# Tracked inspection robot for coal mine tunnels

**Who needs it and why**
- Conveyor roads are walked every shift to find hot idlers, damaged cables and gas. The robot takes over that walk.
- The buyer is an integrator who fits it to one mine and adds instruments of his own.

**What it must do**
- Drive at 0.6 m/s, climb 25° and cross a 125 mm step.
- Run for 2 hours, then recharge fully within 6 hours.
- Show the roadway by day image and heat image, in the dark. Look all round without ever unwinding, and 80° up and down, at 30°/s or more.
- Carry a further 1.5 kg of instruments at the front of a camera housing.
- Measure methane and carbon monoxide. On gas it shuts itself down, and only a person may restart it.

**Limits**
- Width 900 mm, length 1,550 mm, height 1,050 mm in any position of the head.
- 125 mm clear of the floor over the middle 400 mm.
- Mass 300 kg.

**Surroundings**
- Methane, coal dust, dripping water: IEC 60079 group I, IP54.
- Any housing that relies on containing an explosion is tested at 10 bar. Outside parts take a 20 J blow.
- It travels to the site on a mine car, with shocks of 3 g.

**Must fit**
- The mine's charging dock: a contactless transmitter 150 mm wide, on an arm 300 mm long, centred 280 mm above the floor.
- The mine's Wi-Fi.

**Volume, cost and maker**
- 50 a year.
- Parts and labour: €30,000 each.
- The maker is a small steel fabrication and machining shop. Tooling for the whole product may cost €5,000, and there is one welding bay.

# The design

## What the mine asks in numbers

A steel machine that contains explosions may well exceed 300 kg, so I size everything for 345 kg.

- **Slope:** with 0.15 for rolling, 25° takes 345 × 9.81 × (sin 25° + 0.15 cos 25°) = 1,890 N. On a 105 mm sprocket radius that is 99 N m per side.
- **Explosion:** 10 bar, or 1 N/mm², on the walls, lids and windows that contain it.
- **Transport:** 3 g on the battery and the head.

## Decisions

**1. Contain the explosion.** Intrinsic safety can't feed two 1 kW motors. A purged hull needs a gas supply on board and dies with it. So hull and head are flameproof. Each metal joint has at least 12.5 mm of unbroken path inside its seal, or a thread, and the windows are cemented. Aluminium housings are barred in group I, which leaves steel and iron.

**2. A short hull, with the drives on tubes.** The sprockets belong far back, for a long track. A full-section hull out to the drives would add 328 mm of floor, top and sides: about 26 kg, against 6 kg for two steel tubes. I take the tubes. Each houses a motor and reducer, and together they carry a 14 mm rear plate with gearboxes and charging receiver.

**3. Plate walls and a ribbed deck.** The upper box has 8 mm S355 walls, 160 mm high. Held at both edges they see 6 × (160²/12)/8² = 200 MPa at the test. 6 mm would reach 356 MPa, which is yield. The 10 mm floor spans 245 mm between two partitions and sees 6 × (245²/12)/10² = 300 MPa, if they hold it. They are 5 mm thick with three windows each, and their strength isn't shown. It has to be worked out before release, and if it falls short they need smaller windows or thicker plate. As a strip across the box, a bare 12 mm deck would see some 800 MPa. Five ribs, 48 mm deep, bring it to about 315 MPa. The deck joint keeps 14.3 mm of path inside its cord seal. Its 36 M8 screws average 7 kN, and prying raises the worst toward an estimated 24 kN, so they are class 12.9.

**4. Motors lengthwise, bevel gears in the middle.** Motor, brake, encoder and 10:1 reducer are 295 mm long. Two across need 590 mm, and only 484 mm lies between the track frames. So a bevel pair turns the drive, 24 teeth to 20. As the last stage its pinion would carry 135/1.2 = 112 N m. A 4:1 planetary behind it, inside the track's loop, cuts that to 28 N m.
- Ratio: 10 × 1.2 × 4 = 48, so 3,000 rpm gives 62.5 rpm and 0.69 m/s.
- Torque: 3.2 × 48 × 0.91 = 140 N m, rated 135, against 99 needed. The peak is 200.
- The final drive takes 250 N m. Its taper rollers take 12 kN, against about 6 kN of track pull.
- The brake holds 4 × 48 = 192 N m, against 75 N m of slope pull per side.

**5. Rubber tracks on rigid frames.** Sprung wheels would smooth the ride but add arms and pivots at every wheel. At 0.69 m/s I accept rigid axles. Five road wheels a side put 804 mm of track on the floor. The idler sits high, so a 125 mm edge meets the sloping run, which reaches about 180 mm. A die spring, set to 117 × 35 = 4.1 kN, holds the idler against the 3.6 kN or so that the drive can pull in reverse. A blow at full speed (82 J) uses 16 of its 30 mm.

**6. Worm drives for pan and tilt.** A spur or planetary drive needs a brake to hold the head. A single-start worm with a 4.5° lead locks itself at rest, since a friction of 0.1 holds up to 5.7°. Whether it creeps when the tracks shake it is to be tested. A NEMA 17 stepper, a 1.5:1 belt and a 40-tooth wheel give 0.55 × 60 × 0.40 = 13 N m, rated 10.
- Tilt needs about 4 N m for a 3 kg lamp hung 135 mm below the axis, 2.8 for the added instruments, centred 50 mm ahead of the housing, and 0.6 for seals.
- A slip ring in the hollow pan spindle lets the head turn endlessly.
- Tilt has hard stops at 95° and works within 90°.

**7. Two camera pods on one shaft.** Zoom camera and thermal camera sit either side of the column, which nearly balances them. Pods and column are stainless 304. The visible camera looks through 10 mm toughened glass. Heat needs germanium, which is brittle, so a steel guard stands 8 mm in front of it. Only about 63 % of that opening stays clear. The thermal pod, which has no lamp under it, carries the added instruments on two M5 posts and has a plugged M12 entry for their cable. Without these the buyer would have to weld to a housing already tested at 10 bar.

**8. Power that gas can cut.** The 51.2 V, 40 Ah pack holds 2,048 Wh. Two drives at their 38 A limit draw 76 A, and the 24 V units about 3 more, of its 80 A. An intrinsically safe supply keeps the gas detector awake. Gas, or a dead detector, opens a relay that switches the pack off inside its own case and disables the charger. Only the key restarts it.

## How it is made at 50 a year

- **Hull:** laser-cut S355, welded. Plate needs no tooling. Rim and deck are faced after welding, so both carry stock.
- **Gearbox housings:** sand-cast iron, 100 a year from one pattern and core, with 1.5° draft. Both bearing seats are bored in one pass.
- **Road wheels and idlers:** turned from antistatic, flame-retardant PA6. A mould would take too much of the €5,000.
- **Head:** turned 304. The plain bores of the joints are finished after welding, which would pull them out of round.
- **Worms:** 42CrMo4, turned, hardened and ground.
- **Brackets and strips:** laser-cut sheet.
- **Bought:** tracks, motors, reducers, final drives, bevel gears, worm wheels, bearings, battery, electronic units, cameras, windows and all certified fittings.

## Cables

- Motor leads run forward under the battery deck and rise through 30 mm grommets.
- Leads to the deck have slack, so that it lifts 300 mm before anything is unplugged.
- The head has one plugged cable. Camera leads run through the 16 mm bore of the tilt shaft, with a loop that lets each camera slide out.

## Order of assembly and service

1. Weld the rear plate, tubes and pads, then join them to the hull.
2. Fit the charging receiver, motor units, gearboxes and final drives.
3. Bolt on the track frames, then idlers and sprockets. Lever on the tracks and tension them.
4. Strap in the battery, then lower the wired electronics tray.
5. Fit sensors and lidar, and close the deck.
6. Build the head from the foot up and plug it in.

To tow a dead robot, take out six bolts per sprocket. It then turns free, with the hull still closed. Its brakes no longer hold it either, and a 25° slope pulls with 345 × 9.81 × sin 25° = 1,430 N, so it needs a rigid tow bar to a braked vehicle, from before the bolts come out until they are back in. A bar comes with each robot, of 40 mm square tube with a 4 mm wall. Its two legs, 450 mm long, are pinned to the eyes at either end of the robot, and its cross beam takes them 230 mm apart for the front eyes or 424 mm for the rear. Climbing takes 1,890 N, which loads the beam with 1,890 × 0.424 / 4 = 200 N m, or 32 MPa. The drawbar is made to fit the mine's vehicle.

Open the hull only where the air is free of gas. Turn the head forward, switch off at the key, take out the deck's screws and hoist the deck by its four eyes, on sling legs of 1.1 m or more. If the head is stuck sideways, a spreader frame keeps the legs clear of it. Four props come with each robot, 16 mm thick and 250 mm long, with an M8 stud at each end. At 280 mm of lift they are screwed into the rim's corner holes from the side, with no hand further in than the prop. The deck is lowered onto them and nutted down before anyone reaches under it.

## Check against the brief

- **Speed:** met, 0.69 m/s.
- **25° slope:** torque met, 135 against 99 N m. Grip on wet coal to be tested.
- **125 mm step:** to be tested.
- **2 hours:** to be tested. Level travel takes 345 × 9.81 × 0.15 × 0.69 = 350 W at the tracks, and the pack could give 1,020 W for two hours.
- **Recharge in 6 hours:** to be tested. 40 Ah at 8 A is 5 hours, but the electronics stay awake on the dock and take their share.
- **View:** movement met, with endless pan, 90° up and down, 40°/s. Day camera, heat camera and lamp are fitted. The heat image behind its guard is to be tested; if a hot idler doesn't show, the guard needs wider openings.
- **Added 1.5 kg:** torque met, 7.4 of 10 N m on the tilt axis. Strength of the mounting met: at 3 g the instruments pull with 44 N, 110 mm ahead of the front post and 270 mm ahead of the rear one. That puts 44 × 270 / 160 = 74 N on the front post, far under what an M5 screw holds. Posts and cable entry are welded on before the pod's 10 bar test. Room is short: the top of the head plug lies 765 − 547 = 218 mm below the tilt axis and passes under the pods as the head turns, so nothing may reach more than 210 mm from that axis. A case 60 mm high fits under the posts, level with the pod's front, where its corner is √(145² + 143²) = 204 mm out. A larger one ahead of the pod would strike the plug when the head looks down. Supply and data missed: all 14 ways of the slip ring are taken, and how it can serve the instruments has to be worked out.
- **Gas:** a methane and carbon monoxide detector is fitted, and it trips the supply. Both to be tested.
- **Width, length, height:** met, at 816 mm, 1,391 mm with the idler fully forward, and 951 mm at the worst tilt.
- **Floor clearance:** met, 144 mm under the charging receiver.
- **Mass:** missed, at an estimated 345 kg. The pressure-proof steel is the cause, and I see no cheap way to take out 45 kg. Can the mine accept 345 kg?
- **Group I, 10 bar, 20 J, IP54, 3 g:** to be tested, the hull only once the sum for its partitions is done.
- **Dock:** to be tested. The receiver is centred at 279.5 mm, but it lies 178 mm inside the tracks' rear end. The 150 mm transmitter must pass between the gearboxes, which are 176 mm apart, so the robot has to park within 13 mm.
- **Wi-Fi:** radio and aerial are fitted. Their match with the mine's network, and their range, are to be tested.
- **€30,000, €5,000 of tooling, one welding bay:** not costed. Plate welding, standard motors and bought gear units serve the price. Before release I need prices for the parts, the casting pattern and the fixtures, and the welding hours for one robot a week.

Weak spots I accept: 36 screws, a deck that carries the 40 kg head, and the electronics tray before anyone reaches the battery, a dimmed thermal image if it passes its test, a hard ride, and a robot that stays where gas stops it. The slow way in I accept, but not a lift by hand: with the head the deck weighs about 70 kg, so it has four eyes for a hoist, and props that hold it while hands are under it.

The model that follows shows neither the props nor the tow bar, which go in the box: they keep people from harm, and no robot leaves without them. It also has no supply or data lead for the added instruments. That lead has to be settled before release, and your answer on the mass is needed by then too.

design.py (build123d, millimetres) builds the pieces and their assembly, and ends with product, the parts list, where each made piece names the folder of its shop programs. Its other words: bodies: what moves as one, the first standing still; joins: how the copies of a body hold; joints: a tree, each at 0 in the pose drawn; stops: copies that meet at the end of a range; couples: gears, screws, belts and cables; rolls: how it runs on the floor; springs: their two ends; cables: drawn only; order: each copy with the way it comes from, and how far; show: about six seconds of the product at work; along: threaded on before the wire is fixed; carries: the load of its use; yearly: how many are made in a year; spec: the ratings, loads, sizes and flows of such a product; drives: what moves each axis; tools: tool points with their payload. Part 1 of 5:

FILE: design.py
"""Tracked mine tunnel inspection robot: a welded flameproof hull on two rubber tracks, with a stainless pan-tilt camera head.

x to the right, y forward, z up. The driven end is the rear.
"""

import math
from functools import cache

from build123d import *


# ---------------------------------------------------------------- threads, seals and fits
# Flameproof joints follow IEC 60079-1, group I: 12.5 of unbroken path inside any seal, or 8 and five turns of thread.
PITCH = {3: 0.5, 4: 0.7, 5: 0.8, 6: 1, 8: 1.25, 10: 1.5, 12: 1.75}
TAP_DRILL = {3: 2.5, 4: 3.3, 5: 4.2, 6: 5, 8: 6.8, 10: 8.5, 12: 10.2}
CLEARANCE = {3: 3.4, 4: 4.5, 5: 5.5, 6: 6.6, 8: 9, 10: 11, 12: 13.5}
COUNTERBORE = {4: 7.5, 5: 10, 6: 11, 8: 14, 10: 17}
DRILL_POINT, HEAD_SUNK = 140, 0.5
FINE_PITCH = 1.5  # glands, screwed lids and the spindle nut
CORD, GROOVE_W, GROOVE_DEPTH = 2.5, 3.4, 2  # O-rings: 20 % squeeze
LID_LAND, LID_SEAL, LID_THREAD, LID_RUN_OUT = 9, GROOVE_W, 14, 4  # screwed flameproof lids: a land for the lock screw, the O-ring, the thread
LID_NECK, LID_END = LID_LAND + LID_SEAL, LID_LAND + LID_SEAL + LID_THREAD
LOCK_SCREW, LOCK_AT, SPANNER_HOLE = 4, 4, (5, 4)  # for a hook spanner DIN 1810 B
RELIEF, RELIEF_CONE, LID_RELIEF_L = 2, 2, 6.5  # a bore is this much wider at its cross holes, so that an O-ring passes them untouched
SPIGOT_PLAY, SLIP_PLAY, SEAT_GRIP, WELD_PLAY = 0.1, 0.03, 0.03, 0.2
EDGE_R, GLAND_THREAD = 2, 12
SHIM = 0.5  # a pack of DIN 988 rings, made up at assembly to set a play or a mesh
SIDES = (-1, 1)

# ---------------------------------------------------------------- hull, sized for a methane explosion inside it: 7 bar, tested at 10
PLATE, FLOOR_T, HULL_SIDE_T, WELD_CHAMFER = 8, 10, 6, 4
PARTITION_X, PARTITION_T, PARTITION_WINDOW, PARTITION_WINDOW_PITCH = 122.5, 5, (150, 80), 190
HULL_W, HULL_REAR, HULL_FRONT, HULL_BOTTOM, HULL_H = 484, -268, 348, 165, 139
DRIVE_FACE, REAR_PLATE, REAR_WINDOW, REAR_WINDOW_X = -610, 14, (52, 90), 46  # carries gearboxes and charger, well behind the centre of mass
SHELL_D, SHELL_WALL, SHELL_WAY, CONDUIT_D, CONDUIT_WALL = 114.3, 3.2, 104, 26.9, 2.6  # EN 10220 tubes
SHELL_AT = DRIVE_FACE + REAR_PLATE
SHELL_L = HULL_REAR - SHELL_AT
PAD_L, PAD_H, PAD_STUD_Y, PAD_Z = 48, 32, SHELL_AT + 28, (181, 283)
STAY_W, STAY_Z, STAY_STUD_Y = 70, 222, 445  # ties the nose of a track frame to the hull
STAY_L = STAY_STUD_Y + PAD_L / 2 - HULL_FRONT
EYE_T, EYE_D, EYE_HOLE = 12, 50, 22  # for a 2 t shackle
EYE_X, EYE_Z, EYE_REACH = 115, 435, 70  # the front eyes reach out past the deck
REAR_EYE_X, REAR_EYE_RISE, REAR_EYE_LEG = 212, 30, 20  # the rear eyes stand over the rear plate
BOX_W, BOX_REAR, BOX_FRONT, BOX_H, BOX_LAP = 380, -290, 370, 160, 6  # the sides stand out past the rear wall
RIM_T, RIM_OVERHANG, RIM_W, RIM_R = 11, 18, 36, 6
DECK_T, DECK_STEP, DECK_BAND = 11, 1, 38.5  # step and faced band
RIBS, RIB_T, RIB_L, RIB_H, RIB_END = 5, 8, 334, 48, (70, 16)
DECK_SCREW_INSET, DECK_SCREWS_ACROSS, DECK_SCREWS_ALONG = 10, 8, 12  # the number along the sides
DECK_SEAL_INSET, DECK_SEAL_R = 20, 15  # outside the flame path
DECK_EYE_OUT, DECK_EYE_L, DECK_EYE_W, DECK_EYE_HOLE = 20, 64, 36, 20  # the hole lies this far outside the deck's edge
SHOULDER_Z = HULL_BOTTOM + HULL_H
BOX_Z = SHOULDER_Z + PLATE
RIM_Z = BOX_Z + BOX_H
DECK_Z = RIM_Z + RIM_T
DECK_TOP = DECK_Z + DECK_T
HULL_INSIDE = HULL_FRONT - HULL_REAR - 2 * PLATE
MID_Y, LOWER_MID = (BOX_REAR + BOX_FRONT) / 2, (HULL_REAR + HULL_FRONT) / 2
BOX_SIDE_L = BOX_FRONT - PLATE - BOX_REAR + BOX_LAP
BOX_SIDE_Y = BOX_FRONT - PLATE - BOX_SIDE_L / 2
DECK_W, DECK_L = BOX_W + 2 * RIM_OVERHANG, BOX_FRONT - BOX_REAR + 2 * RIM_OVERHANG
DECK_SEAL = (DECK_W - 2 * DECK_SEAL_INSET, DECK_L - 2 * DECK_SEAL_INSET, DECK_SEAL_R)

# ---------------------------------------------------------------- sensors and fittings
SONAR_X, SONAR_Z, SONAR_BOSS_D, SONAR_BOSS_L = 144, 414, 66, 220  # long enough that the charger lies outside the sensor's beam
STUB_Y, STUB_Z, STUB_D, STUB_L = -190, 423, 44, 56
FRONT_SONAR_X, FRONT_SONAR_Z = 150, 365
BOSS_WALL, BUSHING, BUSHING_L = 3.5, 16, 12
COVER_T, COVER_WALL, COVER_SPIGOT, COVER_SEAL, COVER_LOCK_AT, COVER_GROOVE = 4, 3, 14, 2, 10, (4.6, 1)
WALL_BOSS_L, WALL_BOSS_RIM = 14, 4  # every entry in an 8 mm wall has a welded boss with nine turns of thread
WALL_BOSS_OUT = WALL_BOSS_L - PLATE
SONAR_THREAD, SONAR_PITCH, SONAR_RECESS, SONAR_L = 18, 1, 3, 22  # short M18 x 1 sensor
SONAR_SOCKET, SONAR_SOCKET_L, SONAR_PLUG_L, SONAR_OUTLET = 8, 6, 9, (6, -5)  # M8 x 1 elbow plug
AERIAL_AT, AERIAL_D, AERIAL_H = (140, 325), 14, 250
EARTH_AT = (-270, 450)  # y and z on the left wall; the workshop's earth lead goes under the nut
DECK_SOCKET_AT, DECK_SOCKET_H, DECK_SOCKET_TAIL, PLUG_D = (-143, 125), 24, 24, 24
STOP_AT, STOP_THREAD = (0, 315), 22  # in front of the column
GAS_AT, KEY_AT, LIDAR_GLAND_AT = (65, 412), (-45, 412), (-80, 345)  # x and z on the front wall
BREATHER_AT, VENT_AT = (-30, 335), (30, 335)  # of the hull and of the battery, on the front wall
FRONT_ENTRIES = [(GAS_AT, STOP_THREAD), (KEY_AT, STOP_THREAD), (LIDAR_GLAND_AT, 12), (BREATHER_AT, 12), (VENT_AT, 12)]
FRONT_SONARS = [(s * FRONT_SONAR_X, FRONT_SONAR_Z) for s in SIDES]
DECK_ENTRIES = [(AERIAL_AT, 16), (DECK_SOCKET_AT, 16), (STOP_AT, STOP_THREAD)]
LIDAR_Y, LIDAR_Z, LIDAR_D, LIDAR_H, LIDAR_PCD, LIDAR_SOCKET, LIDAR_SHELF, LIDAR_SHELF_T = 445, 460, 100, 85, 70, 33, 110, 6  # it scans over deck and tracks

# ---------------------------------------------------------------- charging receiver
CHARGER_W, CHARGER_H, CHARGER_Z, CHARGER_DEEP = 208, 271, 279.5, 34
FRAME_T, WINDOW_W, WINDOW_H = 8, 160, 222
PANEL_W, PANEL_H, PANEL_T, DISC_D, DISC_T = 186, 248, 5, 155, 1.5
GASKET_T, GASKET_SEATED = 1.5, 1.2
COIL_ROOM, COIL_SIZE = (156, 218, 28), (146, 208, 18)
PANEL_SCREWS = [(x, y) for x in (-87, 87) for y in (-118, -39, 39, 118)] + [(0, -118), (0, 118)]
FRAME_SCREWS = [(x, y) for x in (-98.5, 98.5) for y in (-130, -65, 0, 65, 130)] + [(x, y) for x in (-33, 33) for y in (-130, 130)]
CHARGER_BOLTS = [(x, y) for x in (-91, 91) for y in (-92, -19)]
COIL_SCREWS = [(x, y) for x in (-64, 64) for y in (-96, 96)]
CHARGER_LEAD_Z = 240
FILLER_X, FILLER_D, FILLER_BACK = -68, 36, 18
PANEL_R, COIL_ROOM_R, PANEL_PLAY, CHARGER_LEAD_D = 7, 11, 0.6, 12
CHARGER_LEDGE, CHARGER_FLOOR = CHARGER_DEEP - PANEL_T - GASKET_SEATED, CHARGER_DEEP - COIL_ROOM[2]
TAP_DEPTH = {"charger": 14, "frame": 10, "panel": 13, "gearbox cap": 16, "guard": 5, "carrier": 10, "axle": 24, "idler": 27, "foot": 10, "sleeve": 11, "ring": 12, "switch": 7,
             "pod flange": 7.5, "sled": 6.5, "post": 10, "lamp": 10, "gland": 15, "filler": 12}

# ---------------------------------------------------------------- track drives
DRIVE_X, DRIVE_Y, DRIVE_Z = 180, DRIVE_FACE - 95, 228  # where motor axis and sprocket axis meet
BARREL_D, BARREL_HALF, NECK_D = 92, 71, 90
FLANGE_W, FLANGE_H, FLANGE_T, FLANGE_R = 120, 128, 14, 10
FLANGE_BOLTS = [(x, y) for x in (-46, 46) for y in (-54, 54)]
CARRIER_T, CARRIER_PILOT, CARRIER_PILOT_L, CARRIER_SPIGOT, CARRIER_SPIGOT_L = 16, 88, 7, 100, REAR_PLATE  # pilot and spigot
CARRIER_NOSE_D, CARRIER_NOSE_L, CARRIER_SEAL_D = 54, 32, 105
FLANGE_FACE = DRIVE_FACE - DRIVE_Y - CARRIER_T
GEAR_ROOM_D, GEAR_ROOM_HALF, NECK_BORE, DRAFT, CAST_R = 80, 37, 78, 1.5, 3
SPOT_FACE = 14.5
GUARD_HOLE_X, GUARD_HOLE_RISE = 60, 20  # two blind M5 in the back of each barrel, this many degrees above its middle
PINION_WAY, REDUCER_RECESS, REDUCER_SCREW_SEAT, GREASE_POCKET = 37, 4, 9, (44, 13)
SHAFT_D, SHAFT_COLLAR, CROWN_SEAT, SUN_SEAT, BEARING_SPAN = 35, 42, 28, 22, 37
INNER_BEARING = (25, 62, 18.25)  # 30305
TAPER_BEARING, NEEDLE_BEARING, SHAFT_SEAL = (35, 62, 18), (35, 42, 20), (35, 47, 7)  # 32007, HK3520, DIN 3760
NEEDLE_AT = 49
CAP_D, CAP_PCD, CAP_BORE, CAP_SEAL_D = 90, 77, 55, 68.6
INNER_CAP_T, INNER_BOSS_D, INNER_BOSS_L = 6, 56, 15
OUTER_CAP_T, OUTER_FLANGE_T, CAP_PIN = 8, 10, (6, 16)  # flange and dowels
BEVEL_MODULE, PINION_TEETH, CROWN_TEETH, BEVEL_FACE, BEVEL_BACKLASH = 3, 20, 24, 15, 0.25
CROWN_FRONT, CROWN_HUB, PINION_SEAT = 10, 50, 42
CROWN_KEY, SUN_KEY, PINION_KEY, MOTOR_KEY = (8, 7, 25), (6, 6, 25), (6, 6, 32), (6, 6, 25)  # DIN 6885 A
CROWN_KEY_AT, SUN_KEY_AT, PINION_KEY_AT, MOTOR_KEY_AT = -23, 103, 87, -20.5
KEY_SUNK = {8: 5, 7: 4, 6: 3.5, 4: 2.5}  # DIN 6885
REDUCER_RATIO, REDUCER_L, REDUCER_PILOT, REDUCER_PILOT_L, REDUCER_PCD, REDUCER_SHAFT, REDUCER_SHAFT_L = 10, 90, 60, 3, 70, 20, 40  # frame 80
MOTOR_SQUARE, MOTOR_CORNERS, MOTOR_PILOT, MOTOR_PCD, MOTOR_SHAFT, MOTOR_FLANGE = 80, 99, 70, 90, 19, 10  # frame 80 servo
MOTOR_L, BRAKE_L, ENCODER_L = 140, 38, 27
MOTOR_SOCKET, BRAKE_SOCKET, SOCKET_H = 36, 26.5, 6
REDUCER_AT = FLANGE_FACE + CARRIER_T + CARRIER_SPIGOT_L
NEEDLE_SPACER_L = REDUCER_AT - REDUCER_PILOT_L - NEEDLE_AT - NEEDLE_BEARING[2] - 0.2
MOTOR_AT = REDUCER_AT + REDUCER_L
BEARING_END, INNER_END = BEARING_SPAN + TAPER_BEARING[2], BEARING_SPAN + INNER_BEARING[2]
# The last 4:1 lies behind the bevel pair, inside the track's loop, so that the bevel teeth bear a quarter of the sprocket's torque.
FINAL_RATIO, FINAL_D, FINAL_L, FINAL_PILOT, FINAL_PILOT_L = 4, 100, 42, 60, 3
FINAL_FLANGE_D, FINAL_FLANGE_T, FINAL_PCD, FINAL_SCREWS, FINAL_SHAFT_L = 126, 8, 112, 6, 29
FINAL_AT = BARREL_HALF + OUTER_CAP_T + OUTER_FLANGE_T
SHAFT_SEAL_AT, SHAFT_STEP, SHAFT_END = FINAL_AT - FINAL_PILOT_L - SHAFT_SEAL[2] - 0.5, FINAL_AT - FINAL_PILOT_L, FINAL_AT + FINAL_SHAFT_L

# ---------------------------------------------------------------- tracks and running gear
TRACK_X, TRACK_W, TRACK_PITCH, TRACK_LINKS = 333, 150, 60, 50  # number of links
TRACK_INNER, TRACK_GROOVE, TRACK_BAND, TRACK_LUG = -7, 5, 10, 20  # from the cord line
TRACK_GROOVE_W, TRACK_WINDOW, LUG_X = 30, (20, 24), 44
LUG_OUTLINE = [(-22, -14), (-1, -8), (22, -11), (23, 2), (10, 5), (8, 19), (-3, 19), (-6, 5), (-22, -2)]
HORN_X, HORN_W, HORN_L, HORN_H = 18, 14, 24, 18
SPROCKET_TEETH, SPROCKET_T, TOOTH_ROOT, TOOTH_TIP, TOOTH_H = 11, 12, 22, 10, 13
SPROCKET_HOLES, SPROCKET_HOLE_D, SPROCKET_HOLE_PCD = 8, 34, 138
SPROCKET_PITCH_R = SPROCKET_TEETH * TRACK_PITCH / math.tau
HUB_D, HUB_FLANGE_T, HUB_PCD, HUB_BOLTS, HUB_THREAD_L = 56, 15, 82, 6, 26  # the final drive's output flange
SPROCKET_AT = TRACK_X - DRIVE_X - SPROCKET_T / 2
HUB_END = SPROCKET_AT + SPROCKET_T + 0.5
HUB_WASHER_D, HUB_WASHER_T = 62, 6
WHEEL_D, IDLER_D, WHEEL_W, WHEEL_GAP, WHEEL_WAIST, IDLER_WAIST = 130, 180, 100, 56, 68, 80
WHEEL_BEARING, WHEEL_SPAN, WHEEL_SEAT = (20, 47, 14), 64, 49  # 6204 in a tolerance ring, which keeps its grip when the nylon swells
WHEEL_SEAL = (28, 52, 7)  # DIN 3760 lip seal inboard, end cover outboard
WHEEL_Z = WHEEL_D / 2 + TRACK_LUG - TRACK_INNER
ROAD, WHEEL_PITCH, REAR_WHEEL_Y = 5, 201, DRIVE_Y + 135
WHEEL_Y = [REAR_WHEEL_Y + k * WHEEL_PITCH for k in range(ROAD)]
IDLER_Y, IDLER_Z, ROLLER_Y = 434, 275, -140
FRAME_PLATE = 10
FRAME_OUTLINE = [(DRIVE_FACE + 2, 58), (278, 58), (335, 196), (490, 196), (490, 320), (130, 320), (100, 310), (DRIVE_FACE + 2, 310)]
FRAME_WINDOWS = [(-397, 204, 280, 158), (-72, 185, 250, 120), (-21, 205, 148, 160), (182, 168, 140, 86)]  # y, z, length and height
FRAME_NOTCH, FRAME_NOTCHES = (120, 18), (2, 3)  # in the lower edge, ahead of these road wheels
HULL_STUDS = [(-225, 190), (-225, 280), (80, 190), (80, 280), (220, 233), (305, 222)]
FRAME_STUDS = HULL_STUDS + [(PAD_STUD_Y, z) for z in PAD_Z] + [(STAY_STUD_Y, STAY_Z)]
STUD_HOLE, STUD_WASHER = 15, (13, 24, 2.5)  # clears the weld collar; ISO 7089
FRAME_FACE = HULL_W / 2 + FRAME_PLATE
AXLE_COLLAR_D, AXLE_COLLAR_T, AXLE_SHOULDER, AXLE_SPIGOT = 50, 8, 28, 9
AXLE_SEAT = TRACK_X - FRAME_FACE - WHEEL_SPAN / 2
AXLE_WASHER_T, SPACER_BORE = 4, 21
SLOT_W, SLOT_PLAY, SLOT_R, TENSION_RANGE = 30, 1, 7, (-30, 10)
BLOCK_L, BLOCK_T, SLIDE_PLAY, IDLER_COLLAR_D, IDLER_SPIGOT = 44, 12, 0.5, 60, 21
SLIDE_L, SLIDE_FOOT, SLIDE_T, SLIDE_H, SLIDE_BACK = 150, 75, 15, 64, 112  # angle EN 10056
# Die spring ISO 10243, 117 N/mm: 4.1 kN as set, against 3.6 from the drive in reverse. It takes 82 J, the robot at full speed, in 16 mm at 6 kN;
# at the slot's end it holds 175 J at 7.6 kN, and is still 7 short of solid.
SPRING_D, SPRING_BORE, SPRING_FREE, SPRING_L, SPRING_OUT, SPRING_SEAT = 50, 25, 203, 168, 42, (51, 2)
ROD_D, ROD_PITCH, ROD_L, ROD_WASHER, ROD_NUT = 16, 2, 235, (17, 30, 3), (24, 14.8, 8)  # across flats, nut, lock nut
LUG_T, LUG_W, LUG_H, LUG_HOLE = 15, 74, 64, 17.5  # tension lug
SPRING_END = IDLER_Y - SLIDE_BACK + SPRING_SEAT[1]
LUG_Y = SPRING_END - SPRING_L + SPRING_SEAT[1] - LUG_T

# ---------------------------------------------------------------- battery and electronics
BATTERY_W, BATTERY_L, BATTERY_H, MAT_T, MAT_SEATED = 240, 380, 133, 6, 4
BATTERY_WELL_L, BATTERY_STOP_H, BATTERY_LEAD_IN = BATTERY_L + 2 * PARTITION_X - BATTERY_W, 30, 5
BATTERY_PAD, BATTERY_PAD_T, BATTERY_PAD_PITCH, BATTERY_PAD_Z = (30, 15), 3, 240, HULL_BOTTOM + FLOOR_T + 18  # small and squeezed only 0.5: they add some 50 N to the lift
HANDLE_X, HANDLE_WELL, HANDLE_D, BATTERY_VENT = 80, (60, 120, 40), 14, (VENT_AT[0], 220, BOX_Z + 10)
BATTERY_PLUS, BATTERY_SIGNAL, BATTERY_MINUS, TERMINAL_H = (-35, -123), (-3, -123), (30, -123), 12
HAND_HOLE_L, HAND_HOLE_PITCH, TRAY_SLOT = 80, 500, (130, 30)
STRIP_Y, STRIP_SCREW_X, STRIP_W, STRIP_T = (-60, 180), 135, 30, 4
GROMMET_X, GROMMET_Y, GROMMET_HOLE = 163, 110, 30
LEAD_GROMMET_Y, LEAD_GROMMET_HOLE = -205, 12
TRAY_W, TRAY_L, TRAY_T, TRAY_LIFT = 296, 560, 5, 20
TRAY_POSTS = [(x, y) for x in (-137, 137) for y in (-228, 76, 308)]
TRAY_TOP = BOX_Z + TRAY_LIFT + TRAY_T
UNIT_EAR, UNIT_BASE = 10, 3
UNITS = {  # places on the tray, size, sockets on top
    "Main fuse": ([(-112, -185)], (30, 80, 30), {"in": (0, 30), "charge": (0, 15), "aux": (0, 0), "precharge": (0, -15), "out": (0, -30)}),
    "Charge relay": ([(23, -186)], (24, 56, 30), {"in": (0, 18), "coil": (0, 0), "out": (0, -18)}),
    "Trip relay": ([(16, 140)], (24, 90, 40), {"pack": (0, -33), "charge": (0, -11), "gas": (0, 11), "key": (0, 33)}),
    "Precharge": ([(-78, -190)], (24, 56, 30), {"in": (0, -18), "out": (0, 0), "coil": (0, 18)}),
    "Contactor": ([(-35, -190)], (50, 60, 56), {"in": (-14, -18), "out": (14, -18), "coil": (0, 18)}),
    "Converter": ([(75, -190)], (74, 74, 32), {"plus": (-20, -24), "minus": (20, -24), "out": (0, 24)}),
    "Servo drive": ([(-92, -15), (92, -15)], (96, 134, 34), {"plus": (0, -54), "minus": (0, -34), "bus": (0, -10), "ready": (30, -10), "chopper": (30, -44), "encoder": (0, 20), "motor": (0, 48)}),
    "Barrier": ([(0, -15)], (44, 100, 46), {"rear": (0, -38), "sides": (0, -14), "front": (0, 12), "bus": (0, 38)}),
    "Radio": ([(80, 140)], (90, 90, 32), {"board": (-28, -25), "computer": (-28, 25), "lidar": (0, 25), "aerial": (28, 25)}),
    "Computer": ([(-20, 255)], (170, 90, 46), {"board": (-60, -28), "bus": (-20, -28), "barrier": (20, -28), "net": (60, -28)}),
    "Chopper": ([(98, 255)], (50, 90, 44), {"plus": (-12, -28), "minus": (12, -28)}),
}
BOARD_T = 1.6
CONTROL_AT, CONTROL_SIZE, CONTROL_LIFT = (-68, 138), (130, 84), 10
CONTROL_HOLES = [(x, y) for x in (-60, 60) for y in (-37, 37)] + [(0, 0)]
CONTROL_SOCKETS = {"supply": (-42, -34), "contactor": (-24, -34), "left brake": (-9, -34), "right brake": (6, -34), "stop": (21, -34), "gas": (40, -34),
                   "head": (-34, 34), "radio": (2, 34), "computer": (36, 34), "precharge": (55, -22), "ready": (54, 14)}

# ---------------------------------------------------------------- column
COLUMN_D, COLUMN_BORE = 130, 118
FOOT_D, FOOT_T, FOOT_PCD, FOOT_BORE, FOOT_H = 182, 10, 162, 106, 89
FOOT_SINK = 15
FOOT_GLAND_Z, FOOT_BOSS_D, FOOT_BOSS_FROM, FOOT_BOSS_TO = 538, 26, 54, 87
SPINDLE_Z = DECK_TOP + FOOT_T + FOOT_H
SPINDLE_FLANGE, SPINDLE_PCD, SPINDLE_SPIGOT, SPINDLE_HUB, CABLE_BORE = 18, 117, 24, 7, 16
SPINDLE_HOLLOW, SPINDLE_SCREW_SEAT, SPINDLE_SEAL = 2, 12, -2 - GROOVE_W
PAN_BEARING, PAN_SEAL, PAN_GAP = (35, 55, 10), (45, 55, 5), 1  # 6907, PTFE lip seal
PAN_PATH, PAN_PATH_D = 20, 35.3  # the flame path between the two bearings
SLEEVE_Z = SPINDLE_Z + SPINDLE_FLANGE + PAN_GAP
SLEEVE_D, SLEEVE_FLANGE, SLEEVE_SEAT, SLEEVE_SEAL, SLEEVE_RELIEF_L = 138, 9, 119, 24.5, 12  # seat, seal and relief
SLEEVE_H = SPINDLE_HUB - PAN_GAP + 2 * PAN_BEARING[2] + PAN_PATH
SLEEVE_TOP = SLEEVE_Z + SLEEVE_H
RING_D, RING_H, RING_SCREWS, RING_FLAT = 142, 16, 6, 0.8
BARREL_Z, BARREL_TOP = SLEEVE_Z + SLEEVE_FLANGE, 874
COLUMN_THREAD, COLUMN_CAP_H, COLUMN_CAP_T, COLUMN_CROWN = 122, 29, 7, 4  # thread and wall
TILT_Z, TILT_POSE, TILT_LIMIT = 765, -15, 95
TILT_BOSS_D, TILT_BOSS_FROM, TILT_BOSS_TO = 56, 49, 85
STOP_COLLAR, STOP_PIN, STOP_PIN_R, STOP_PIN_OUT = 10, (6, 20), 18, 9  # the tilt's hard stops
STOP_FACE = STOP_PIN[0] / 2 - STOP_PIN_R * math.cos(math.radians(TILT_LIMIT))
TILT_BEARING, TILT_BEARING_AT, TILT_SEAL, HEAD_SHAFT = (25, 37, 7), 52, (37, 45, 4), 25  # 6805, PTFE lip seal
TILT_SHAFT_HALF, TILT_COLLAR, CABLE_WINDOW, CABLE_WINDOW_X = 112, (28, 5), (40, 10), 12
WHEEL_KEY, WHEEL_KEY_AT, POD_KEY, POD_KEY_X = (6, 4, 14), -8, (6, 4, 20), 99  # DIN 6885-3

# ---------------------------------------------------------------- worm drives of pan and tilt
WORM_MODULE, WORM_TEETH, WORM_PITCH_D, WORM_CENTRES, WORM_BACKLASH = 1.25, 40, 15.85, 33, 0.04
WORM_HELIX = math.degrees(math.asin(WORM_MODULE / WORM_PITCH_D))
WORM_LEAD = math.pi * WORM_MODULE / math.cos(math.radians(WORM_HELIX))
WORM_L, WORM_NECK, WORM_END, WORM_STUB = 24, 12, 29.8, 43
WORM_WHEEL_D, WORM_WHEEL_W, WORM_HUB_D, WORM_HUB_L = 54, 10, 46, 12
WORM_BEARING, BEARING_FLANGE, WORM_NUT_PITCH, WORM_THREAD_AT = (8, 19, 6), (22, 1.5), 0.75, 24  # F698
CHEEK_INSIDE, CHEEK_OUTSIDE, CHEEK_REACH, BLOCK_WALL, BLOCK_BACK, BLOCK_TOP = 17.5, 24, 12, 10, 19, 18
BLOCK_BASE, CHEEK_R, STUB_FLAT = WORM_HUB_L + WORM_WHEEL_W / 2, 5.5, 0.5
WHEEL_SCREW_AT = WORM_HUB_L / 2 - BLOCK_BASE
BLOCK_BOLTS = [(-18.5, 13.5), (18.5, 13.5)]
BLOCK_HANGERS = [(x, z) for x in (-10, 10) for z in (-10, 10)]
PLATE_SCREWS, MOTOR_PLATE_T = [(-7, 14), (7, 14)], 3
STEPPER, STEPPER_L, STEPPER_PILOT, STEPPER_HOLES, STEPPER_SHAFT = 42, 60, 22, 31, 5  # NEMA 17
PULLEY_TEETH, PULLEY_FLANGES, BELT_PITCH, BELT_BACK = (21, 14), (23, 16), 3, 1.3  # on the worm, on the stepper; 3GT
PULLEY_AT, PULLEY_L, PULLEY_SCREW_AT, BELT_AT, BELT_W, BELT_CENTRES, BELT_SETTING, STEPPER_SHIFT = 30, 13, 10.5, 1, 6, 41.1, 1.5, 8.5
PULLEY_D = [teeth * BELT_PITCH / math.pi - 0.76 for teeth in PULLEY_TEETH]
STEPPER_RISE = math.sqrt(BELT_CENTRES**2 - STEPPER_SHIFT**2)
TILT_WHEEL_X = -21
SPINDLE_NUT_H, SPINDLE_TOP = 7, SLEEVE_TOP + WORM_HUB_L + WORM_WHEEL_W + 9
SPINDLE_THREAD, SPINDLE_THREAD_END = 24, SLEEVE_TOP - SPINDLE_Z + WORM_HUB_L + WORM_WHEEL_W - 1  # M24 x 1.5: the worm wheel slips over it
LUG_FROM, LUG_NOTCH, LUG_SCREWS = 44, (50, 8), [(52, -10), (52, 10)]  # two lugs in the barrel carry the top plate
TOP_SCREWS = [(s * x, y) for s in SIDES for x, y in LUG_SCREWS]
BOARD_POSTS = [(x, y) for x in (-45, 45) for y in (-19, 19)]
TOP_PLATE_Z, TOP_PLATE_T, TOP_PLATE_W = TILT_Z + WORM_CENTRES + BLOCK_BACK + SHIM, 6, 86
PAN_SWITCH_Y, PAN_SWITCH_HOLES, TILT_SWITCH_X, TILT_SWITCH_Z = -33, 22, 46, 783
TOP_PLATE_HOLES = [(CLEARANCE[4], [(TILT_WHEEL_X + z, x) for x, z in BLOCK_HANGERS]), (CLEARANCE[5], TOP_SCREWS), (4, BOARD_POSTS), (5, [(TILT_SWITCH_X, 0)])]
SWITCH_SCREWS = [(s * PAN_SWITCH_HOLES / 2, PAN_SWITCH_Y - 4) for s in SIDES]
HEAD_BOARD_D, HEAD_BOARD_W, HEAD_BOARD_LIFT = 110, 64, 10
HEAD_BOARD_Z = TOP_PLATE_Z + TOP_PLATE_T + HEAD_BOARD_LIFT
HEAD_SOCKETS = {"slip ring": (-23, 26), "camera": (6, 26), "thermal": (23.5, 26), "tilt motor": (37, 26), "pan motor": (-28, -26), "pan home": (18, -26), "tilt home": (30, -26)}

# ---------------------------------------------------------------- pods, measured forward from the tilt axis
POD_X, POD_D, POD_BORE, POD_REAR, POD_FRONT = 158, 114, 106, -120, 118
CAMERA_CAP, THERMAL_CAP = (145, 132), (135, 122)  # outside, screw circle
POD_CAP_T, POD_SCREWS, POD_FLANGE_T, POD_NECK, POD_SEAT = 10, 6, 14, 26, 96
POD_SPIGOT, POD_SEAL, POD_RECESS_D, POD_RECESS_FLOOR = 22, 1.5, 85, 3  # 3.8 of wall stays under the sled's screw holes
CAP_DOWEL, CAP_DOWEL_ANGLE, PRY_NOTCH = (4, 10), 60, (5, 12, 3)  # the cap goes on one way only, and is levered off outside its flame path
POD_HUB_END, POD_SET_SCREW_X = 114, 93
DIMPLE, HOME_HOLE = 3, 4
POD_HUB_AT = TILT_BEARING_AT + TILT_BEARING[2]
POD_THREAD, BEZEL_L, BEZEL_LIP, GLASS_D, GLASS_T, GUARD_T = 106, 22, 8, 80, 10, 5
GUARD_PITCH, GUARD_WEB = 23, 3.5
GLASS_AT, CUSHION_T, CUSHION_SEATED, RETAINER_L, RETAINER_OVER, GUARD_D = BEZEL_L - BEZEL_LIP - GLASS_T, 1.2, 1, 8, 4, 90
SHIELD_T, SHIELD_R, SHIELD_FLAT, SHIELD_ANGLE, SHIELD_H, SHIELD_FROM, SHIELD_TO = 2, 60.5, 12, 70, 83, -128, 165
SHIELD_POSTS, POST_D = (-80, 80), 10
SLED_T, SLED_W, SLED_L, SLED_H, SLED_DROP = 5, 50, 225, 40, 32  # stiff enough not to ring at the beat of the track links
SLED_SCREWS, CAMERA_SCREWS = [(-15, 28), (15, 28)], [(x, y) for x in (-18, 18) for y in (150, 205)]
CAMERA_REAR, CAMERA_L = 20, 96
LAMP_D, LAMP_DROP, LAMP_REAR, LAMP_L, LAMP_CHAMFER, LAMP_FLAT = 84, 135, -67, 130, 4, 27
LAMP_BORE, LAMP_BACK, LAMP_THREAD, LAMP_GLASS = 72, 18, 76, 58
LAMP_GLAND_AT, POD_GLAND_AT, POD_GLAND_ANGLE = -35, -60, 225
ENTRY_D, ENTRY_L, ENTRY_OUT = 22, 14, 4  # welded bosses give the glands nine turns of thread
STEM_T, STEM_L, STEM_AT = 10, 70, -10

# ---------------------------------------------------------------- features
LOW, HIGH = (Align.CENTER, Align.CENTER, Align.MIN), (Align.CENTER, Align.CENTER, Align.MAX)
FLIP = Rot(0, 180, 0)


def turned(*corners, mode=Mode.ADD):
    """Revolves a half section about Z. A corner is (diameter, z) or (diameter, z, chamfer)."""
    with BuildSketch(Plane.XZ) as section:
        with BuildLine():
            Polyline([(c[0] / 2, c[1]) for c in corners], close=True)
        make_face()
        for d, z, size in (c for c in corners if len(c) == 3):
            chamfer(section.vertices().sort_by_distance((d / 2, z, 0))[0], size)
    revolve(section.sketch, Axis.Z, mode=mode)


def disc(d, z0, z1, mode=Mode.ADD):
    """A cylinder from z0 to z1 at each current place."""
    with Locations((0, 0, min(z0, z1))):
        Cylinder(d / 2, abs(z1 - z0), align=LOW, mode=mode)


def bore(d, z0, z1):
    disc(d, z0, z1, Mode.SUBTRACT)


def tapped(size, depth, pitch=None):
    """A blind tapped hole down from each current place, drilled three pitches deeper."""
    drill, floor = size - pitch if pitch else TAP_DRILL[size], depth + 3 * (pitch or PITCH[size])
    bore(size, 0, -depth)
    bore(drill, 0, -floor)
    with Locations((0, 0, -floor)):
        Cone(0, drill / 2, drill / 2 / math.tan(math.radians(DRILL_POINT / 2)), align=HIGH, mode=Mode.SUBTRACT)


def seal_groove(d, seat, z, way=1):
    """Corners of an O-ring groove that starts at z on a spigot of diameter d, which enters a bore of diameter seat."""
    root = seat - 2 * GROOVE_DEPTH
    return [(d, z), (root, z), (root, z + way * GROOVE_W), (d, z + way * GROOVE_W)]


def lid_spigot(thread):
    """Corners of a screwed lid from its shoulder down: the lock screw's land, then the O-ring in the thread's relief."""
    land, root = thread + 0.2, thread + 0.4 - 2 * GROOVE_DEPTH
    return [(land, 0), (land, -LID_LAND), (root, -LID_LAND), (root, -LID_NECK), (thread, -LID_NECK), (thread, -LID_END, 1)]


def lid_socket(thread, mouth, inside):
    """Corners of the socket for such a lid, from its mouth down: the relief at the lock screw, a cone that leads the O-ring in, its seat, the thread."""
    end, minor, cone = mouth - LID_END - 1, thread - FINE_PITCH, mouth - LID_RELIEF_L
    return [(thread + RELIEF, mouth, 0.5), (thread + RELIEF, cone), (thread + 0.4, cone - RELIEF_CONE), (thread + 0.4, mouth - LID_NECK), (thread, mouth - LID_NECK), (thread, end),
            (minor, end), (minor, end - LID_RUN_OUT), (inside, end - LID_RUN_OUT)]


def key_seat(key, shaft, z, side=1):
    """A round-ended keyway on the +Y side of a shaft, or on the -Y side."""
    width, height, length = key
    with BuildSketch(Plane((0, side * (shaft / 2 - KEY_SUNK[height]), z), x_dir=(0, 0, 1), z_dir=(0, side, 0))) as seat:
        SlotOverall(length, width)
    extrude(seat.sketch, height, mode=Mode.SUBTRACT)


def key_way_top(key, shaft):
    return shaft / 2 + key[1] - KEY_SUNK[key[1]] + 0.3


def key_way(key, shaft, z0, z1):
    """A keyway on the +Y side of a bore."""
    with Locations((0, 0, z0)):
        Box(key[0], key_way_top(key, shaft), z1 - z0, align=(Align.CENTER, Align.MIN, Align.MIN), mode=Mode.SUBTRACT)


def shaft_flat(shaft, depth, z, length):
    """A flat for a set screw on the +Y side of a shaft."""
    with Locations((0, shaft / 2 - depth, z)):
        Box(shaft, 2 * depth, length, align=(Align.CENTER, Align.MIN, Align.CENTER), mode=Mode.SUBTRACT)


def radial(angle, radius, z):
    """A place on a cylinder about Z, looking outward."""
    return Rot(0, 0, angle) * Pos(radius, 0, z) * Rot(0, 90, 0)


def lid_lock(angle, thread, mouth):
    """Where the tip of a lid's lock screw bears on its land."""
    return radial(angle, thread / 2 + 0.1, mouth - LOCK_AT)


def circle(pcd, count, start=0):
    """Points on a bolt circle."""
    return [tuple(Vector(pcd / 2, 0).rotate(Axis.Z, start + 360 * k / count))[:2] for k in range(count)]


def involute(module, teeth, backlash):
    """Points up one flank of a 20 degree tooth that stands on the +X axis."""
    pressure, pitch = math.radians(20), module * teeth / 2
    base, root, tip = pitch * math.cos(pressure), pitch - 1.25 * module, pitch + module
    half = (math.pi * module - backlash) / 4 / pitch + math.tan(pressure) - pressure
    points = []
    for r in (root + (tip - root) * k / 5 for k in range(6)):
        roll = math.acos(min(base / r, 1))
        angle = half - math.tan(roll) + roll
        points.append((r * math.cos(angle), -r * math.sin(angle)))
    return points


def tooth_outline(flank, sunk):
    """The face of one tooth, carried a little into the rim."""
    other = [(x, -y) for x, y in flank]
    with BuildSketch() as tooth:
        with BuildLine():
            Spline(flank)
            Spline(other)
            Line(flank[-1], other[-1])
            Polyline(flank[0], (flank[0][0] - sunk, flank[0][1]), (other[0][0] - sunk, other[0][1]), other[0])
        make_face()
    return tooth.sketch


# ---------------------------------------------------------------- the track's path
TRACK_WHEELS = [(Vector(DRIVE_Y, DRIVE_Z), SPROCKET_PITCH_R), (Vector(WHEEL_Y[0], WHEEL_Z), WHEEL_D / 2 - TRACK_INNER),
                (Vector(WHEEL_Y[-1], WHEEL_Z), WHEEL_D / 2 - TRACK_INNER), (Vector(IDLER_Y, IDLER_Z), IDLER_D / 2 - TRACK_INNER)]


def tangent_angle(first, second):
    """Where a belt leaves the first wheel (centre, radius) for the second, going anticlockwise."""
    span = second[0] - first[0]
    return math.atan2(span.Y, span.X) - math.acos((first[1] - second[1]) / span.length)


def belt_line(wheels, offset=0):
    """The closed line round the wheels, so far outside their radii."""
    pairs = list(zip(wheels, wheels[1:] + wheels[:1]))
    angles = [tangent_angle(*pair) for pair in pairs]
    on = lambda wheel, a: wheel[0] + Vector(math.cos(a), math.sin(a)) * (wheel[1] + offset)
    edges = []
    for k, (wheel, following) in enumerate(pairs):
        start = angles[k - 1]
        end = start + (angles[k] - start) % math.tau
        edges += [Edge.make_three_point_arc(on(wheel, start), on(wheel, (start + end) / 2), on(wheel, end)), Edge.make_line(on(wheel, end), on(following, end))]
    return Wire(edges)


TOP_RUN = tangent_angle(TRACK_WHEELS[-1], TRACK_WHEELS[0]) % math.tau
ROLLER_Z = DRIVE_Z + (SPROCKET_PITCH_R + TRACK_INNER - WHEEL_D / 2 - (ROLLER_Y - DRIVE_Y) * math.cos(TOP_RUN)) / math.sin(TOP_RUN)
AXLE_HOLES = [(y, WHEEL_Z) for y in WHEEL_Y] + [(ROLLER_Y, ROLLER_Z)]
DECK_SCREW_X, DECK_SCREW_Y = DECK_W / 2 - DECK_SCREW_INSET, DECK_L / 2 - DECK_SCREW_INSET
RIB_PITCH = 4 * DECK_SCREW_Y / (DECK_SCREWS_ALONG - 1)  # each rib ends midway between two screws of its own
DECK_EYE_Y = DECK_SCREW_Y * (DECK_SCREWS_ALONG - 2) / (DECK_SCREWS_ALONG - 1)  # midway between the last two screws of a side
DECK_SCREWS = [(DECK_SCREW_X * (2 * i / (DECK_SCREWS_ACROSS - 1) - 1), DECK_SCREW_Y * (2 * j / (DECK_SCREWS_ALONG - 1) - 1))
               for i in range(DECK_SCREWS_ACROSS) for j in range(DECK_SCREWS_ALONG) if i in (0, DECK_SCREWS_ACROSS - 1) or j in (0, DECK_SCREWS_ALONG - 1)]


def unit_holes(name):
    """The screw holes in the ears of an electrical unit."""
    width, length, _ = UNITS[name][1]
    return [(x, y * (length + UNIT_EAR) / 2) for x in ((-width / 2 + 7, width / 2 - 7) if width > 60 else (0,)) for y in SIDES]


UNIT_SCREWS = [(x + dx, y + dy) for name, (places, _, _) in UNITS.items() for x, y in places for dx, dy in unit_holes(name)]
CONTROL_POSTS = [(CONTROL_AT[0] + x, CONTROL_AT[1] + y) for x, y in CONTROL_HOLES]


# ================================================================ hull
@cache
def make_floor():
    with BuildPart() as floor:
        with BuildSketch():
            Rectangle(HULL_W - 2 * HULL_SIDE_T, HULL_INSIDE)
        extrude(amount=FLOOR_T)
    return floor.part


@cache
def make_partition():
    """Ties the floor to the shoulder, and guides the battery. The motor's leads lie behind it."""
    height = HULL_H - FLOOR_T
    with BuildPart() as partition:
        with BuildSketch():
            Rectangle(HULL_INSIDE, height, align=(Align.CENTER, Align.MIN))
            with Locations([(k * PARTITION_WINDOW_PITCH, height / 2) for k in (-1, 0, 1)]):
                RectangleRounded(*PARTITION_WINDOW, 20, mode=Mode.SUBTRACT)
        extrude(amount=PARTITION_T)
    return partition.part


@cache
def make_hull_side():
    with BuildPart() as side:
        with BuildSketch():
            Rectangle(HULL_INSIDE, HULL_H, align=(Align.CENTER, Align.MIN))
        extrude(amount=HULL_SIDE_T)
        chamfer(side.edges().group_by(Axis.Z)[-1].sort_by(Axis.Y)[1:], WELD_CHAMFER)  # ends and top are welded flush under the track frame
    return side.part


@cache
def make_hull_front():
    with BuildPart() as front:
        with BuildSketch():
            Rectangle(HULL_W, HULL_H, align=(Align.CENTER, Align.MIN))
        extrude(amount=PLATE)
    return front.part


def boss_seat(thread):
    """The hole for a wall boss, at each current place of a sketch."""
    Circle((thread + 2 * WALL_BOSS_RIM + WELD_PLAY) / 2, mode=Mode.SUBTRACT)


def wall_boss(thread):
    """Is welded through the wall from both sides, and then tapped x 1.5. Its collar lies on the fitting's side."""
    body, collar = thread + 2 * WALL_BOSS_RIM, thread + 4 * WALL_BOSS_RIM
    with BuildPart() as boss:
        turned((thread, -PLATE), (body, -PLATE, 1), (body, 0), (collar, 0), (collar, WALL_BOSS_OUT, 0.5), (thread, WALL_BOSS_OUT))
    return boss.part


@cache
def make_small_wall_boss():
    return wall_boss(12)


@cache
def make_medium_wall_boss():
    return wall_boss(BUSHING)


@cache
def make_large_wall_boss():
    return wall_boss(STOP_THREAD)


@cache
def make_hull_rear():
    with BuildPart() as wall:
        with BuildSketch():
            Rectangle(HULL_W, HULL_H, align=(Align.CENTER, Align.MIN))
            with Locations([(s * DRIVE_X, DRIVE_Z - HULL_BOTTOM) for s in SIDES]):
                Circle(SHELL_WAY / 2, mode=Mode.SUBTRACT)
            with Locations((0, CHARGER_LEAD_Z - HULL_BOTTOM)):
                boss_seat(16)
        extrude(amount=PLATE)
    return wall.part


def pipe(d, wall):
    with BuildPart() as tube:
        disc(d, 0, SHELL_L)
        bore(d - 2 * wall, 0, SHELL_L)
    return tube.part


@cache
def make_motor_shell():
    """Houses a reducer and its motor, and carries the rear plate."""
    return pipe(SHELL_D, SHELL_WALL)


@cache
def make_conduit():
    return pipe(CONDUIT_D, CONDUIT_WALL)


@cache
def make_rear_plate():
    """Only the two drive bores lead into the flameproof room; every screw hole lies outside it."""
    with BuildPart() as plate:
        with BuildSketch():
            Rectangle(HULL_W, HULL_H, align=(Align.CENTER, Align.MIN))
            with Locations([(s * REAR_WINDOW_X, HULL_H / 2) for s in SIDES]):
                RectangleRounded(*REAR_WINDOW, 12, mode=Mode.SUBTRACT)
        extrude(amount=REAR_PLATE)
        with Locations([(s * DRIVE_X, DRIVE_Z - HULL_BOTTOM) for s in SIDES]):
            bore(CARRIER_SPIGOT, 0, REAR_PLATE)
            with Locations(FLANGE_BOLTS):
                bore(8, 0, REAR_PLATE)
        with Locations([(x, y + CHARGER_Z - HULL_BOTTOM) for x, y in CHARGER_BOLTS]):
            bore(CLEARANCE[8], 0, REAR_PLATE)
        with Locations((0, CHARGER_LEAD_Z - HULL_BOTTOM)):
            bore(CHARGER_LEAD_D, 0, REAR_PLATE)
    return plate.part


@cache
def make_frame_pad():
    """Ties the tail of a track frame to the rear plate, or its nose to the stay."""
    with BuildPart() as pad:
        with BuildSketch() as plan:
            Rectangle(PAD_L, PAD_H, align=(Align.MIN, Align.CENTER))
            fillet(plan.vertices().group_by(Axis.X)[-1], 8)
        extrude(amount=PLATE)
    return pad.part


@cache
def make_nose_stay():
    """A bracket on the hull's front. It holds the track frame in line under the idler's overhung load."""
    with BuildPart() as stay:
        with BuildSketch():
            Polygon((0, 0), (STAY_W, 0), (2 * PLATE, STAY_L), (0, STAY_L), align=None)
        extrude(amount=PLATE)
    return stay.part


@cache
def make_rear_eye():
    """Saddles the top edge of the rear plate, so that a sling leaves it upward and a tow rope backward."""
    rear = 1 - REAR_PLATE
    front = rear + EYE_D
    with BuildPart() as eye:
        with BuildSketch():
            Polygon((rear, 0), (0, 0), (0, -REAR_EYE_LEG), (EYE_T, -REAR_EYE_LEG), (front, 0), (front, REAR_EYE_RISE), (rear, REAR_EYE_RISE), align=None)
            with Locations((rear + EYE_D / 2, REAR_EYE_RISE)):
                Circle(EYE_D / 2)
                Circle(EYE_HOLE / 2, mode=Mode.SUBTRACT)
        extrude(amount=EYE_T)
    return eye.part


@cache
def make_lifting_eye():
    """For a sling and for a tow rope, at the front."""
    with BuildPart() as eye:
        with BuildSketch():
            Rectangle(EYE_REACH, EYE_D, align=(Align.MIN, Align.CENTER))
            with Locations((EYE_REACH, 0)):
                Circle(EYE_D / 2)
                Circle(EYE_HOLE / 2, mode=Mode.SUBTRACT)
        extrude(amount=EYE_T)
    return eye.part


@cache
def make_lidar_shelf():
    with BuildPart() as shelf:
        with BuildSketch() as plan:
            with Locations((0, LIDAR_SHELF / 2)):
                Rectangle(LIDAR_SHELF, LIDAR_Y - BOX_FRONT + LIDAR_SHELF / 2, align=(Align.CENTER, Align.MAX))
            fillet(plan.vertices().group_by(Axis.Y)[-1], 30)
            with PolarLocations(LIDAR_PCD / 2, 4, 45):
                Circle(CLEARANCE[6] / 2, mode=Mode.SUBTRACT)
        extrude(amount=LIDAR_SHELF_T)
    return shelf.part

@cache
def make_shoulder():
    """The plate between the lower hull and the upper box."""
    with BuildPart() as shoulder:
        with BuildSketch():
            with Locations((0, LOWER_MID)):
                Rectangle(HULL_W, HULL_FRONT - HULL_REAR)
            with Locations((0, MID_Y)):
                Rectangle(BOX_W, BOX_FRONT - BOX_REAR)
            with Locations((0, MID_Y)):  # the battery stands in this opening
                RectangleRounded(BATTERY_W + 2, BATTERY_L + 2, 6, mode=Mode.SUBTRACT)
                with GridLocations(0, HAND_HOLE_PITCH, 1, 2):  # hand holes; the rear one leads to the charger's gland
                    RectangleRounded(BATTERY_W - 10, HAND_HOLE_L, 20, mode=Mode.SUBTRACT)
            with Locations([(s * GROMMET_X, GROMMET_Y) for s in SIDES]):
                Circle(GROMMET_HOLE / 2, mode=Mode.SUBTRACT)
        extrude(amount=PLATE)
        with Locations([(s * STRIP_SCREW_X, y) for s in SIDES for y in STRIP_Y]):
            bore(6, 0, PLATE)
        with Locations(TRAY_POSTS):
            bore(5, 0, PLATE)
    return shoulder.part


@cache
def make_box_side():
    with BuildPart() as side:
        with BuildSketch():
            Rectangle(BOX_SIDE_L, BOX_H, align=(Align.CENTER, Align.MIN))
            with Locations((STUB_Y - BOX_SIDE_Y, STUB_Z - BOX_Z)):
                boss_seat(BUSHING)
        extrude(amount=PLATE)
    return side.part


@cache
def make_box_rear():
    with BuildPart() as wall:
        with BuildSketch():
            Rectangle(BOX_W - 2 * PLATE, BOX_H, align=(Align.CENTER, Align.MIN))
            with Locations([(s * SONAR_X, SONAR_Z - BOX_Z) for s in SIDES]):
                boss_seat(BUSHING)
        extrude(amount=PLATE)
    return wall.part


@cache
def make_box_front():
    with BuildPart() as wall:
        with BuildSketch():
            Rectangle(BOX_W, BOX_H, align=(Align.CENTER, Align.MIN))
            for (x, z), thread in FRONT_ENTRIES + [(at, BUSHING) for at in FRONT_SONARS]:
                with Locations((-x, z - BOX_Z)):
                    boss_seat(thread)
        extrude(amount=PLATE)
    return wall.part


def seal_band(line, width):
    """A band along a rounded rectangle (width, length, radius), in the current sketch."""
    for way, mode in ((1, Mode.ADD), (-1, Mode.SUBTRACT)):
        RectangleRounded(line[0] + way * width, line[1] + way * width, line[2] + way * width / 2, mode=mode)


@cache
def make_rim():
    """The flat flameproof joint under the deck."""
    with BuildPart() as rim:
        with BuildSketch():
            RectangleRounded(DECK_W, DECK_L, RIM_R)
            RectangleRounded(DECK_W - 2 * RIM_W, DECK_L - 2 * RIM_W, RIM_R, mode=Mode.SUBTRACT)
        extrude(amount=RIM_T)
        with BuildSketch(Plane.XY.offset(RIM_T)):
            seal_band(DECK_SEAL, GROOVE_W)
        extrude(amount=-GROOVE_DEPTH, mode=Mode.SUBTRACT)
        with Locations(DECK_SCREWS):
            bore(8, 0, RIM_T)
    return rim.part


@cache
def make_deck():
    with BuildPart() as deck:
        with BuildSketch():
            RectangleRounded(DECK_W, DECK_L, RIM_R)
            with Locations(DECK_SCREWS):
                Circle(CLEARANCE[8] / 2, mode=Mode.SUBTRACT)
        extrude(amount=DECK_T)
        Box(DECK_W - 2 * DECK_BAND, DECK_L - 2 * DECK_BAND, DECK_STEP, align=HIGH)  # what stays when the flame path is faced
        for (x, y), thread in DECK_ENTRIES:
            with Locations((x, y - MID_Y)):
                bore(thread, -DECK_STEP, DECK_T)
    return deck.part


@cache
def make_deck_rib():
    half = [(RIB_L / 2, 0), (RIB_L / 2, RIB_END[1]), (RIB_L / 2 - RIB_END[0], RIB_H)]
    with BuildPart() as rib:
        with BuildSketch() as plan:
            Polygon(*half, *[(-x, y) for x, y in reversed(half)], align=None)
            fillet([v for v in plan.vertices() if v.Y > 0], 8)
        extrude(amount=RIB_T)
    return rib.part


@cache
def make_deck_eye():
    """Lifts the deck with the head on it. It lies flat, below the lidar's beam, and takes a sling's hook or shackle beside the deck."""
    with BuildPart() as eye:
        with BuildSketch():
            Rectangle(DECK_EYE_L, DECK_EYE_W, align=(Align.MAX, Align.CENTER))
            Circle(DECK_EYE_W / 2)
            Circle(DECK_EYE_HOLE / 2, mode=Mode.SUBTRACT)
        extrude(amount=PLATE)
    return eye.part


def cover_lock(d, mouth):
    """Where the tip of a sensor cover's lock screw bears in its groove."""
    return radial(90, d / 2 - COVER_WALL - COVER_GROOVE[1], mouth - COVER_LOCK_AT)


def sensor_boss(d, length):
    """A tube for an ultrasonic sensor, its plug and a loop of lead. It is welded on outside the flameproof wall, which only the lead passes, in a bushing."""
    room, seat, mouth = d - 2 * BOSS_WALL, d - 2 * COVER_WALL, length - COVER_T
    with BuildPart() as boss:
        turned((room, 0), (d, 0), (d, mouth), (seat, mouth, 0.8), (seat, mouth - COVER_SPIGOT - 1), (room, mouth - COVER_SPIGOT - 1))
        with Locations(cover_lock(d, mouth)):
            bore(LOCK_SCREW, -1, 6)
    return boss.part


def sensor_cover(d):
    """The sensor is screwed into it on the bench and plugged in; then it is pushed home without turning. Its O-ring stays outboard of the lock screw's hole."""
    seat, floor, (width, depth) = d - 2 * COVER_WALL, COVER_T - SONAR_RECESS, COVER_GROOVE
    spigot, root, lock = seat - SPIGOT_PLAY, seat - 2 * depth, -COVER_LOCK_AT
    with BuildPart() as cover:
        turned((SONAR_THREAD, -COVER_SPIGOT), (spigot, -COVER_SPIGOT, 0.5), (spigot, lock - width / 2), (root, lock - width / 2), (root, lock + width / 2), (spigot, lock + width / 2),
               *seal_groove(spigot, seat, -COVER_SEAL - GROOVE_W), (spigot, 0), (d, 0, 0.5), (d, COVER_T, 2), (22, COVER_T, 0.5), (22, floor), (SONAR_THREAD, floor))
    return cover.part


@cache
def make_sensor_cover():
    return sensor_cover(SONAR_BOSS_D)


@cache
def make_side_cover():
    return sensor_cover(STUB_D)


@cache
def make_sensor_boss():
    return sensor_boss(SONAR_BOSS_D, SONAR_BOSS_L)


@cache
def make_side_boss():
    """At both sides, and twice at the front."""
    return sensor_boss(STUB_D, STUB_L)


# ================================================================ charging receiver
FILLER = Pos(FILLER_X, CHARGER_H / 2, CHARGER_DEEP - FILLER_BACK) * Rot(-90, 0, 0)
FILLER_WAY = (CHARGER_H - COIL_ROOM[1]) / 2 + 6


@cache
def make_charger_box():
    """Is cast full of resin, so it holds no gas and bears no explosion."""
    with BuildPart() as box:
        with BuildSketch():
            RectangleRounded(CHARGER_W, CHARGER_H, EDGE_R)
        extrude(amount=CHARGER_DEEP)
        with BuildSketch(Plane.XY.offset(CHARGER_LEDGE)):
            RectangleRounded(PANEL_W, PANEL_H, PANEL_R)
        extrude(amount=CHARGER_DEEP, mode=Mode.SUBTRACT)
        with BuildSketch(Plane.XY.offset(CHARGER_FLOOR)):
            RectangleRounded(*COIL_ROOM[:2], COIL_ROOM_R)
        extrude(amount=CHARGER_DEEP, mode=Mode.SUBTRACT)
        with Locations([(x, y, CHARGER_DEEP) for x, y in FRAME_SCREWS]):
            tapped(4, TAP_DEPTH["frame"])
        with Locations([(x, y, CHARGER_LEDGE) for x, y in PANEL_SCREWS]):
            tapped(5, TAP_DEPTH["panel"])
        with Locations(COIL_SCREWS):
            bore(4, 0, CHARGER_FLOOR)
        with Locations([Pos(x, y) * FLIP for x, y in CHARGER_BOLTS]):
            tapped(8, TAP_DEPTH["charger"])
        with Locations((0, CHARGER_LEAD_Z - CHARGER_Z)):
            bore(CHARGER_LEAD_D, 0, CHARGER_FLOOR)
        with Locations(FILLER):
            bore(12, 0, -TAP_DEPTH["filler"])  # M12 x 1.5
            bore(12 - FINE_PITCH, 0, -FILLER_WAY)
    return box.part


@cache
def make_charger_frame():
    with BuildPart() as frame:
        with BuildSketch():
            RectangleRounded(CHARGER_W, CHARGER_H, EDGE_R)
            RectangleRounded(WINDOW_W, WINDOW_H, EDGE_R, mode=Mode.SUBTRACT)
        extrude(amount=FRAME_T)
        for screws, size in ((PANEL_SCREWS, 5), (FRAME_SCREWS, 4)):
            with Locations([(x, y, FRAME_T) for x, y in screws]):
                CounterBoreHole(CLEARANCE[size] / 2, COUNTERBORE[size] / 2, size + HEAD_SUNK)
    return frame.part


@cache
def make_charger_panel():
    with BuildPart() as panel:
        with BuildSketch():
            RectangleRounded(PANEL_W - PANEL_PLAY, PANEL_H - PANEL_PLAY, PANEL_R)
            with Locations(PANEL_SCREWS):
                Circle(CLEARANCE[5] / 2, mode=Mode.SUBTRACT)
        extrude(amount=PANEL_T)
        disc(DISC_D, PANEL_T, PANEL_T + DISC_T)
    return panel.part


@cache
def make_panel_gasket():
    with BuildPart() as gasket:
        with BuildSketch():
            RectangleRounded(PANEL_W - 1, PANEL_H - 1, PANEL_R)
            RectangleRounded(COIL_ROOM[0] + 2, COIL_ROOM[1] + 2, COIL_ROOM_R, mode=Mode.SUBTRACT)
            with Locations(PANEL_SCREWS):
                Circle(CLEARANCE[5] / 2, mode=Mode.SUBTRACT)
        extrude(amount=GASKET_T)
    return gasket.part
